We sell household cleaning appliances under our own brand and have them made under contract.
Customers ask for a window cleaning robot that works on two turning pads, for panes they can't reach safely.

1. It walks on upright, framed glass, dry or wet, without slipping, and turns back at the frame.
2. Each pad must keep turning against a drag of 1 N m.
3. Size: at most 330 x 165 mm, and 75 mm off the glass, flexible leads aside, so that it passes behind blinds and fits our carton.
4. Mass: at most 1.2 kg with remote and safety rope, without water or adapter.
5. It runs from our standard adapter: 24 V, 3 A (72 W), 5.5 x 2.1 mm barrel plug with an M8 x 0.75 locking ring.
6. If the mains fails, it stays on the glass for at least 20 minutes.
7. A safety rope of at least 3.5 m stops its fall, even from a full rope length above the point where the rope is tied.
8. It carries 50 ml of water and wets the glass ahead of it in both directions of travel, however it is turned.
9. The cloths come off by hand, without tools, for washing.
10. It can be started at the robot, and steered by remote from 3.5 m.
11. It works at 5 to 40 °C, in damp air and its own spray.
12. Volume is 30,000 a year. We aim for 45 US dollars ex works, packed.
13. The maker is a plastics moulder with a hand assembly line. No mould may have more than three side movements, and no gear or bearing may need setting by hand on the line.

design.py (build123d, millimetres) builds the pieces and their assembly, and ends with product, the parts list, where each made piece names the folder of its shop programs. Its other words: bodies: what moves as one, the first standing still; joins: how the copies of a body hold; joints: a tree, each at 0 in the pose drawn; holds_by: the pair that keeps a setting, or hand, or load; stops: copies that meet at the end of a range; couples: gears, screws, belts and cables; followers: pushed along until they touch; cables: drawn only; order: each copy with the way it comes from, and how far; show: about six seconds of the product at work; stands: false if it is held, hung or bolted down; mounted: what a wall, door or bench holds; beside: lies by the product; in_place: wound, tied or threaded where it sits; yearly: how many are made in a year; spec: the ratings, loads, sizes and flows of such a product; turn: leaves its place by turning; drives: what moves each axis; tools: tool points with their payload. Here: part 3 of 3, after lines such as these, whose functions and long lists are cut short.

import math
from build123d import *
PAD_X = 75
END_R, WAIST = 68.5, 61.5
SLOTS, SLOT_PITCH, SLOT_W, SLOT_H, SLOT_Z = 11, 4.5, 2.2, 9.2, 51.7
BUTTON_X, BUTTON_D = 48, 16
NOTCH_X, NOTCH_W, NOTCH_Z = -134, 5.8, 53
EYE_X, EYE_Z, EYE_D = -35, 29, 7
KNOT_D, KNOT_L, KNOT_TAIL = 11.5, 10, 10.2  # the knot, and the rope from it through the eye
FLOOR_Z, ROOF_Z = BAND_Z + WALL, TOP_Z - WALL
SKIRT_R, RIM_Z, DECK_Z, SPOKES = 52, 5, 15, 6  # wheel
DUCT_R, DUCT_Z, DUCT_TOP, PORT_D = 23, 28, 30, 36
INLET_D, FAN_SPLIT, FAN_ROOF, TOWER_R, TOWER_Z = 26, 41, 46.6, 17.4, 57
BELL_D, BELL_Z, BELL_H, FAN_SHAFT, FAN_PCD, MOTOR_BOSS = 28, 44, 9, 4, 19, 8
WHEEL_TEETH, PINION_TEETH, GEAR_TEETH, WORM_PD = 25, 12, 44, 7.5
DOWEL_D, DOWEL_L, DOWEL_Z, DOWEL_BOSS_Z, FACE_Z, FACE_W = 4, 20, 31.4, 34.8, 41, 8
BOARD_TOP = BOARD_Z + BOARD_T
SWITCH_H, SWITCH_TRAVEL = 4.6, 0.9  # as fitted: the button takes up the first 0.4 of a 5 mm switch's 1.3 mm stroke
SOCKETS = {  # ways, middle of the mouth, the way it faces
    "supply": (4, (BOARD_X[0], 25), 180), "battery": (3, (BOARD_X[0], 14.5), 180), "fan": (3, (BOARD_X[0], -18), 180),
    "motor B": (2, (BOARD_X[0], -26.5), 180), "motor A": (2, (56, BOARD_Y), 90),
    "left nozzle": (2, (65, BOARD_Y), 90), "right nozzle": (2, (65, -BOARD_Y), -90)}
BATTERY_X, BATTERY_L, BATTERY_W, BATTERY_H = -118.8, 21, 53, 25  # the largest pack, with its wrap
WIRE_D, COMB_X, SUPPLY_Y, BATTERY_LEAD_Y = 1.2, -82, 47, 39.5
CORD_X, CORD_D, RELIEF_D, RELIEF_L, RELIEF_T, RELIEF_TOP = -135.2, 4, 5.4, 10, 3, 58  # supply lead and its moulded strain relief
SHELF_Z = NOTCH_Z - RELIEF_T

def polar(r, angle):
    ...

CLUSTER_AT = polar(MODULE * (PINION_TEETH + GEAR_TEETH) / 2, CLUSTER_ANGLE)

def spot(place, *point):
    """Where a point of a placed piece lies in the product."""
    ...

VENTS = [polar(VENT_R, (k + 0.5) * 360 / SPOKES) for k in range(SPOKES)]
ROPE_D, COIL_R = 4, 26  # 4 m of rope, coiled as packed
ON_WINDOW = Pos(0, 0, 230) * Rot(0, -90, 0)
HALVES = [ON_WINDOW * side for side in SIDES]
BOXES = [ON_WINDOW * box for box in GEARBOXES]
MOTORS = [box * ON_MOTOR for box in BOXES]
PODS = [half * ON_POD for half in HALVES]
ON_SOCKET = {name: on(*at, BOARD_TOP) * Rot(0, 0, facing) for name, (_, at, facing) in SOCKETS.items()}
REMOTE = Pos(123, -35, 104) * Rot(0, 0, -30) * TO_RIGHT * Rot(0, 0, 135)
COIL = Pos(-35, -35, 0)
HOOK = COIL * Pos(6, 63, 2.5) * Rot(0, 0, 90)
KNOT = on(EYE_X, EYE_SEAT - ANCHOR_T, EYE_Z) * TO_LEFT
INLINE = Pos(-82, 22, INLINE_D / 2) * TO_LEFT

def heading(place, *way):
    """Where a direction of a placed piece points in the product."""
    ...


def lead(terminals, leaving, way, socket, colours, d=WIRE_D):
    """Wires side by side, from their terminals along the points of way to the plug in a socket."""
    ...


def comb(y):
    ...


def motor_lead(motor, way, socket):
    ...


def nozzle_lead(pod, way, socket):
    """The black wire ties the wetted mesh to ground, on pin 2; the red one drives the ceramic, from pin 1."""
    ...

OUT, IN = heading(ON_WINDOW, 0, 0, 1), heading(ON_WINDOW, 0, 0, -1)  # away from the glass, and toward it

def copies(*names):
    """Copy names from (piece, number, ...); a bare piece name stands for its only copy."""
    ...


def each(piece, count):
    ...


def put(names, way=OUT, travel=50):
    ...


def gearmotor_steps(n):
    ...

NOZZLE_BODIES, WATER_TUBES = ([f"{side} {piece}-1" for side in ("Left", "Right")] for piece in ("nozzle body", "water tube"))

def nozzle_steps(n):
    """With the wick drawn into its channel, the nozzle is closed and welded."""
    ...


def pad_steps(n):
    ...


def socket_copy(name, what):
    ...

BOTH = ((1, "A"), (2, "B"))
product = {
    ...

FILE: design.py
    "joints": [
        {"name": "pad A", "type": "hinge", "on": "pad A", "moves": "body", "at": spot(BOXES[0], 0, 0, DUCT_TOP), "axis": IN},
        {"name": "pad B", "type": "hinge", "on": "body", "moves": "pad B", "at": spot(BOXES[1], 0, 0, DUCT_TOP), "axis": OUT},
        {"name": "fan", "type": "hinge", "on": "body", "moves": "impeller", "at": spot(ON_WINDOW, 0, 0, BELL_Z + BELL_H / 2), "axis": OUT},
        *[{"name": f"cluster {pad}", "type": "hinge", "on": "body", "moves": f"cluster {pad}", "at": spot(BOXES[n - 1], *CLUSTER_AT, FACE_Z), "axis": OUT} for n, pad in BOTH],
        *[{"name": f"worm {pad}", "type": "hinge", "on": "body", "moves": f"worm {pad}", "at": spot(MOTORS[n - 1], 0, 0, 0), "axis": heading(MOTORS[n - 1], 0, 0, 1)} for n, pad in BOTH],
        *[{"name": name, "type": "slide", "on": "body", "moves": name, "at": spot(ON_WINDOW, BUTTON_X, 0, z), "axis": IN, "range": [0, SWITCH_TRAVEL],
           "holds_by": ["Switch plunger-1", "Switch-1"]} for name, z in (("button", ROOF_Z), ("plunger", BOARD_TOP + 2))],
    ],
    "stops": [
        {"joint": "button", "at": 0, "between": ["Button-1", "Cover-1"]},
        {"joint": "button", "at": SWITCH_TRAVEL, "between": ["Button-1", "Switch plunger-1"]},
        {"joint": "plunger", "at": SWITCH_TRAVEL, "between": ["Switch plunger-1", "Switch-1"]},
    ],
    "followers": [{"joint": "plunger", "between": ["Switch plunger-1", "Button-1"], "toward": -1}],
    "couples": [
        *[{"follows": f"cluster {pad}", "drive": f"pad {pad}", "ratio": -GEAR_TEETH / PINION_TEETH, "between": [f"Cluster gear-{n}", f"Output gear-{n}"]} for n, pad in BOTH],
        *[{"follows": f"worm {pad}", "drive": f"cluster {pad}", "ratio": WHEEL_TEETH, "between": [f"Worm-{n}", f"Cluster gear-{n}"]} for n, pad in BOTH],
    ],
    # Pads: the greased worm (lead angle 7.6 degrees, friction 0.08) passes 0.60 and the spur stage 0.95: 21 mN m x 91.7 x 0.57 = 1.1 N m at 69 rpm,
    #       and 2.2 N m at the 1.83 A limit. The pinion's roots bear 17 MPa at 1 N m. Between swings the bridge brakes the holding pad by shorting its motor.
    # Fan:  at 24000 rpm (75 m/s) and 2 l/s the wheel gives 2.85 kPa and the volute 0.6, less 0.2 in duct and slots: 3.2 kPa, for 6 mN m and 22 W.
    #       On the battery both pads stand and hold, and it runs at 21000 rpm: 2.5 kPa, 26 N a pad. With the logic that is 16 W and 1.25 A at most,
    #       and the 8.2 Wh that the pack gives last 30 minutes new and 24 worn. Its driver's 2 A give the peak.
    "drives": [
        *[{"joint": f"pad {pad}", "by": [f"Pad motor-{n}", f"Pad motor shaft-{n}"], "rated": 1, "peak": 2, "speed": 410} for n, pad in BOTH],
        {"joint": "fan", "by": ["Fan stator-1", "Fan rotor-1"], "rated": 0.01, "peak": 0.012, "speed": 144000},
    ],
    # Rails:  VM    24 V 3 A from the adapter, through the screw-locked socket, the four-way plug and a 4 A fuse: pad drivers, atomiser driver, charger.
    #               Most that it gives: both pads together 1.83 A, fan 0.95, one mist disc 0.08, logic 0.03 = 2.9 A. The charger works only while the fan stands
    #         VSYS  VM, or on mains loss the 14.8 V battery with its 3 A fuse, through a diode each, 1.25 A: fan driver and converter
    #         +3V3  0.2 A from the converter: controller, gyroscope, pressure sensor, infrared receiver, LEDs, buzzer
    # Loads:  pad motors A and B   a DRV8870 each, shunts shared: 0.9 A each, or 1.8 A for one   two wires each, two-way plugs
    #         fan motor            DRV10983, 1.2 A a phase, speed signal                         three wires, three-way plug
    #         two mist discs       half a DRV8870 and a resonant step-up each, 24 V rms, 110 kHz two wires each, two-way plugs
    #         battery              MAX1873T charger, 16.8 V 0.19 A; switch, thermistor input     three wires, three-way plug
    #         button               controller input; it pauses the pads and, held, cuts all drives. There is no emergency stop: the fan must run on.
    "cables": [
        {"d": CORD_D, "finish": "black rubber", "through": [  # the supply lead
            ["body", spot(ON_WINDOW, CORD_X, 0, RELIEF_TOP), OUT], ["body", spot(ON_WINDOW, CORD_X - 16, 0, RELIEF_TOP + 14), heading(ON_WINDOW, -1, 0, 0)],
            ["pad A", spot(INLINE, 0, 0, 0), heading(INLINE, 0, 0, 1)]]},
        *lead([spot(ON_WINDOW, CORD_X + x, y, SHELF_Z) for x in (-0.7, 0.7) for y in (0.7, -0.7)], IN,
              [(-135.5, 1, 41), (-136, 10, 31), (-131.7, 27.7, 28), (-123.5, 38, 28), (-105, 43, 28), *comb(SUPPLY_Y), (-50, 42, 42), (-25, 29, 54), (0, 28, 55), (25, 25.5, 58)],
              "supply", ("red", "red", "black", "black")),
        *lead([spot(ON_WINDOW, BATTERY_X + 7.6 + x, BATTERY_W / 2, 41) for x in (1.5, 0, -1.5)], heading(ON_WINDOW, 0, 1, 0),
              [(-104, 35, 36), *comb(BATTERY_LEAD_Y), (-53, 35, 43), (-25, 23, 54), (0, 21.5, 55), (25, 15.5, 58)], "battery", ("red", "yellow", "black")),
        *lead([spot(ON_WINDOW, *polar(BELL_D / 2 - 1, angle), TOWER_Z - 1.8) for angle in (-47, -40, -33)], heading(ON_WINDOW, *polar(1, -40), 0),
              [(24, -16.5, 57)], "fan", ("blue", "yellow", "green")),
        *motor_lead(MOTORS[0], [(34.5, 37.5, 49), (41, 35.5, 55), (52, 38.5, 57.5)], "motor A"),
        *motor_lead(MOTORS[1], [(-30, -35, 49), (-18, -28, 54), (0, -25, 56), (25, -26.5, 58)], "motor B"),
        *nozzle_lead(PODS[0], [(0, 49, 24.5), (4, 54, 31), (16, 53, 38.5), (27, 46, 39.7), (31.5, 39.5, 46), (35, 40, 52.5), (44, 46, 54.5), (58, 46, 55)], "left nozzle"),
        *nozzle_lead(PODS[1], [(0, -49, 24.5), (4, -54, 31), (17, -53, 37), (40, -50, 39), (60, -46, 52)], "right nozzle"),
        {"d": ROPE_D, "finish": "black rubber", "through": [  # the safety rope, from its knot to the coil
            ["body", spot(KNOT, 0, 0, KNOT_TAIL), heading(KNOT, 0, 0, 1)], ["body", spot(ON_WINDOW, EYE_X - 20, END_R + 14, EYE_Z), heading(ON_WINDOW, -1, 0, 0)],
            ["body", spot(ON_WINDOW, -PAD_X - 30, END_R + 10, EYE_Z), heading(ON_WINDOW, -1, -0.2, 0)], ["pad A", spot(COIL, 0, COIL_R + 5, 18), [0, -1, -0.3]]]},
        {"d": ROPE_D, "finish": "black rubber", "through": [["pad A", spot(COIL, 6, COIL_R + 8, 2), [0, 1, 0]], ["pad A", spot(HOOK, -2, 0, 0), [0, 1, 0]]]},
    ],
    "order": [
        {"put": ["Chassis-1"]},
        # The rope goes in through the eye and its plate, and is knotted while the chassis is open
        put(["Rope plate-1"]), {"put": ["Rope knot-1"], "in_place": "tied"},
        # The wick is drawn through the tank's base, both tubes and both nozzle bodies before these are welded shut
        *nozzle_steps(1), *nozzle_steps(2),
        {"group": "tank", "steps": [{"put": ["Tank base-1"]}, put(["Tank top-1"]), put(["Filler plug-1"], heading(ON_WINDOW, 1, 0, 0), 20)]}, put(["@tank"]),
        {"put": WATER_TUBES, "in_place": "threaded"}, {"put": ["Wick-1"], "in_place": "threaded"},
        put(["Duct gasket-1"]), put(["Duct cover-1"]), put(copies(each("Duct screw", 4))),
        *gearmotor_steps(1), *gearmotor_steps(2),
        put(["Fan gasket-1"]), put(["Fan base-1"]),
        {"group": "impeller", "steps": [{"put": ["Impeller-1"]}, put(["Impeller shroud-1"], IN)]},
        {"group": "fan", "steps": [{"put": ["Fan cover-1"]}, put(["Fan stator-1", "Fan rotor-1"], IN), put(copies(each("Stator screw", 4))), put(["@impeller"], IN), put(["Impeller nut-1"], IN)]},
        # The rotor is spun in the open cover and balanced to G6.3 (0.06 g mm) by nibbling the shroud's bead
        put(["@fan"]), put(copies(each("Fan screw", 4))),
        put(["Battery-1"]),
        {"group": "clamp", "steps": [{"put": ["Battery clamp-1"]}, put(["Battery pad-1"], IN)]}, put(["@clamp"]), put(copies(each("Clamp screw", 2))),
        put(["Pressure tube-1"]),
        {"group": "board", "steps": [{"put": ["Main board-1"]}, put(["Switch-1", "Switch plunger-1"]), put([socket_copy(name, "socket") for name in SOCKETS]), put(["Pressure sensor-1"], IN)]},
        put(["@board"]), put(copies(each("Board screw", 3))),
        # The supply lead goes through the cover's notch, small plug first, and has the slack to be plugged in with the cover beside the chassis
        {"group": "cover", "steps": [
            {"put": ["Cover-1"]}, put(copies("Dark window", each("Lens", 2), "Red lens", "Button"), IN),
            {**put(["Strain relief-1"], OUT, 20), "turn": {"at": spot(ON_WINDOW, CORD_X, 0, NOTCH_Z), "axis": OUT, "angle": 90}}]},
        *[{"put": [socket_copy(name, "plug")], "path": [heading(ON_SOCKET[name], 8, 0, 0), heading(ON_WINDOW, 0, 0, 20)]} for name in sorted(SOCKETS, key=lambda name: name == "battery")],
        put(["@cover"]), put(copies(each("Cover screw", 6)), IN),
        *pad_steps(1), *pad_steps(2),
        {"group": "remote board", "steps": [
            {"put": ["Remote board-1"]}, put(["Cell clip-1"], heading(REMOTE, 0, 0, -1), 20), put(["Coin cell-1"], heading(REMOTE, 0, 1, 0), 20)]},
        {"group": "remote", "steps": [{"put": ["Remote top-1"]}, *[put(names, heading(REMOTE, 0, 0, -1), 20) for names in (["Keypad-1"], ["@remote board"], ["Remote base-1"], copies(each("Remote screw", 3)))]]},
        put(["@remote"], [1, 0, 0]), put(["Safety rope-1", "Snap hook-1", "Supply socket-1"], [0, 1, 0]),
    ],
    "tools": [{"on": "Cloth-2", "at": spot(BOXES[1], 0, 0, 0), "payload_kg": 0.05}],
    "stands": False,
    "mounted": ["Cloth-1"],
    "beside": copies("Remote base", "Remote top", "Keypad", "Remote board", "Cell clip", "Coin cell", each("Remote screw", 3)),
    "show": [
        {"move": {"button": SWITCH_TRAVEL}, "seconds": 0.3},
        {"move": {"button": 0, "fan": 1080}, "light": True, "seconds": 0.7},
        {"move": {"pad A": 30, "pad B": 420, "fan": 3240}, "seconds": 1.2},
        {"move": {"pad A": -30, "pad B": -210, "fan": 6480}, "seconds": 1.8},
        {"move": {"pad A": 0, "pad B": 210, "fan": 8640}, "seconds": 1.2},
        {"move": {"fan": 9720}, "seconds": 0.8},
    ],
    # The water has no free flow: wick and felt bring 0.2 ml a minute to each disc
    "spec": {"grams": 1090, "volts": 24, "watts": 72, "loads": [{"joint": "pad B", "newton_metres": 1}], "flows": [
        {"of": "air", "bar": 0.03, "in": spot(box, *VENTS[0], DECK_Z - 1), "out": spot(half, 0, 40.5, SLOT_Z), "bore": 2} for box, half in zip(BOXES, HALVES)]},
}
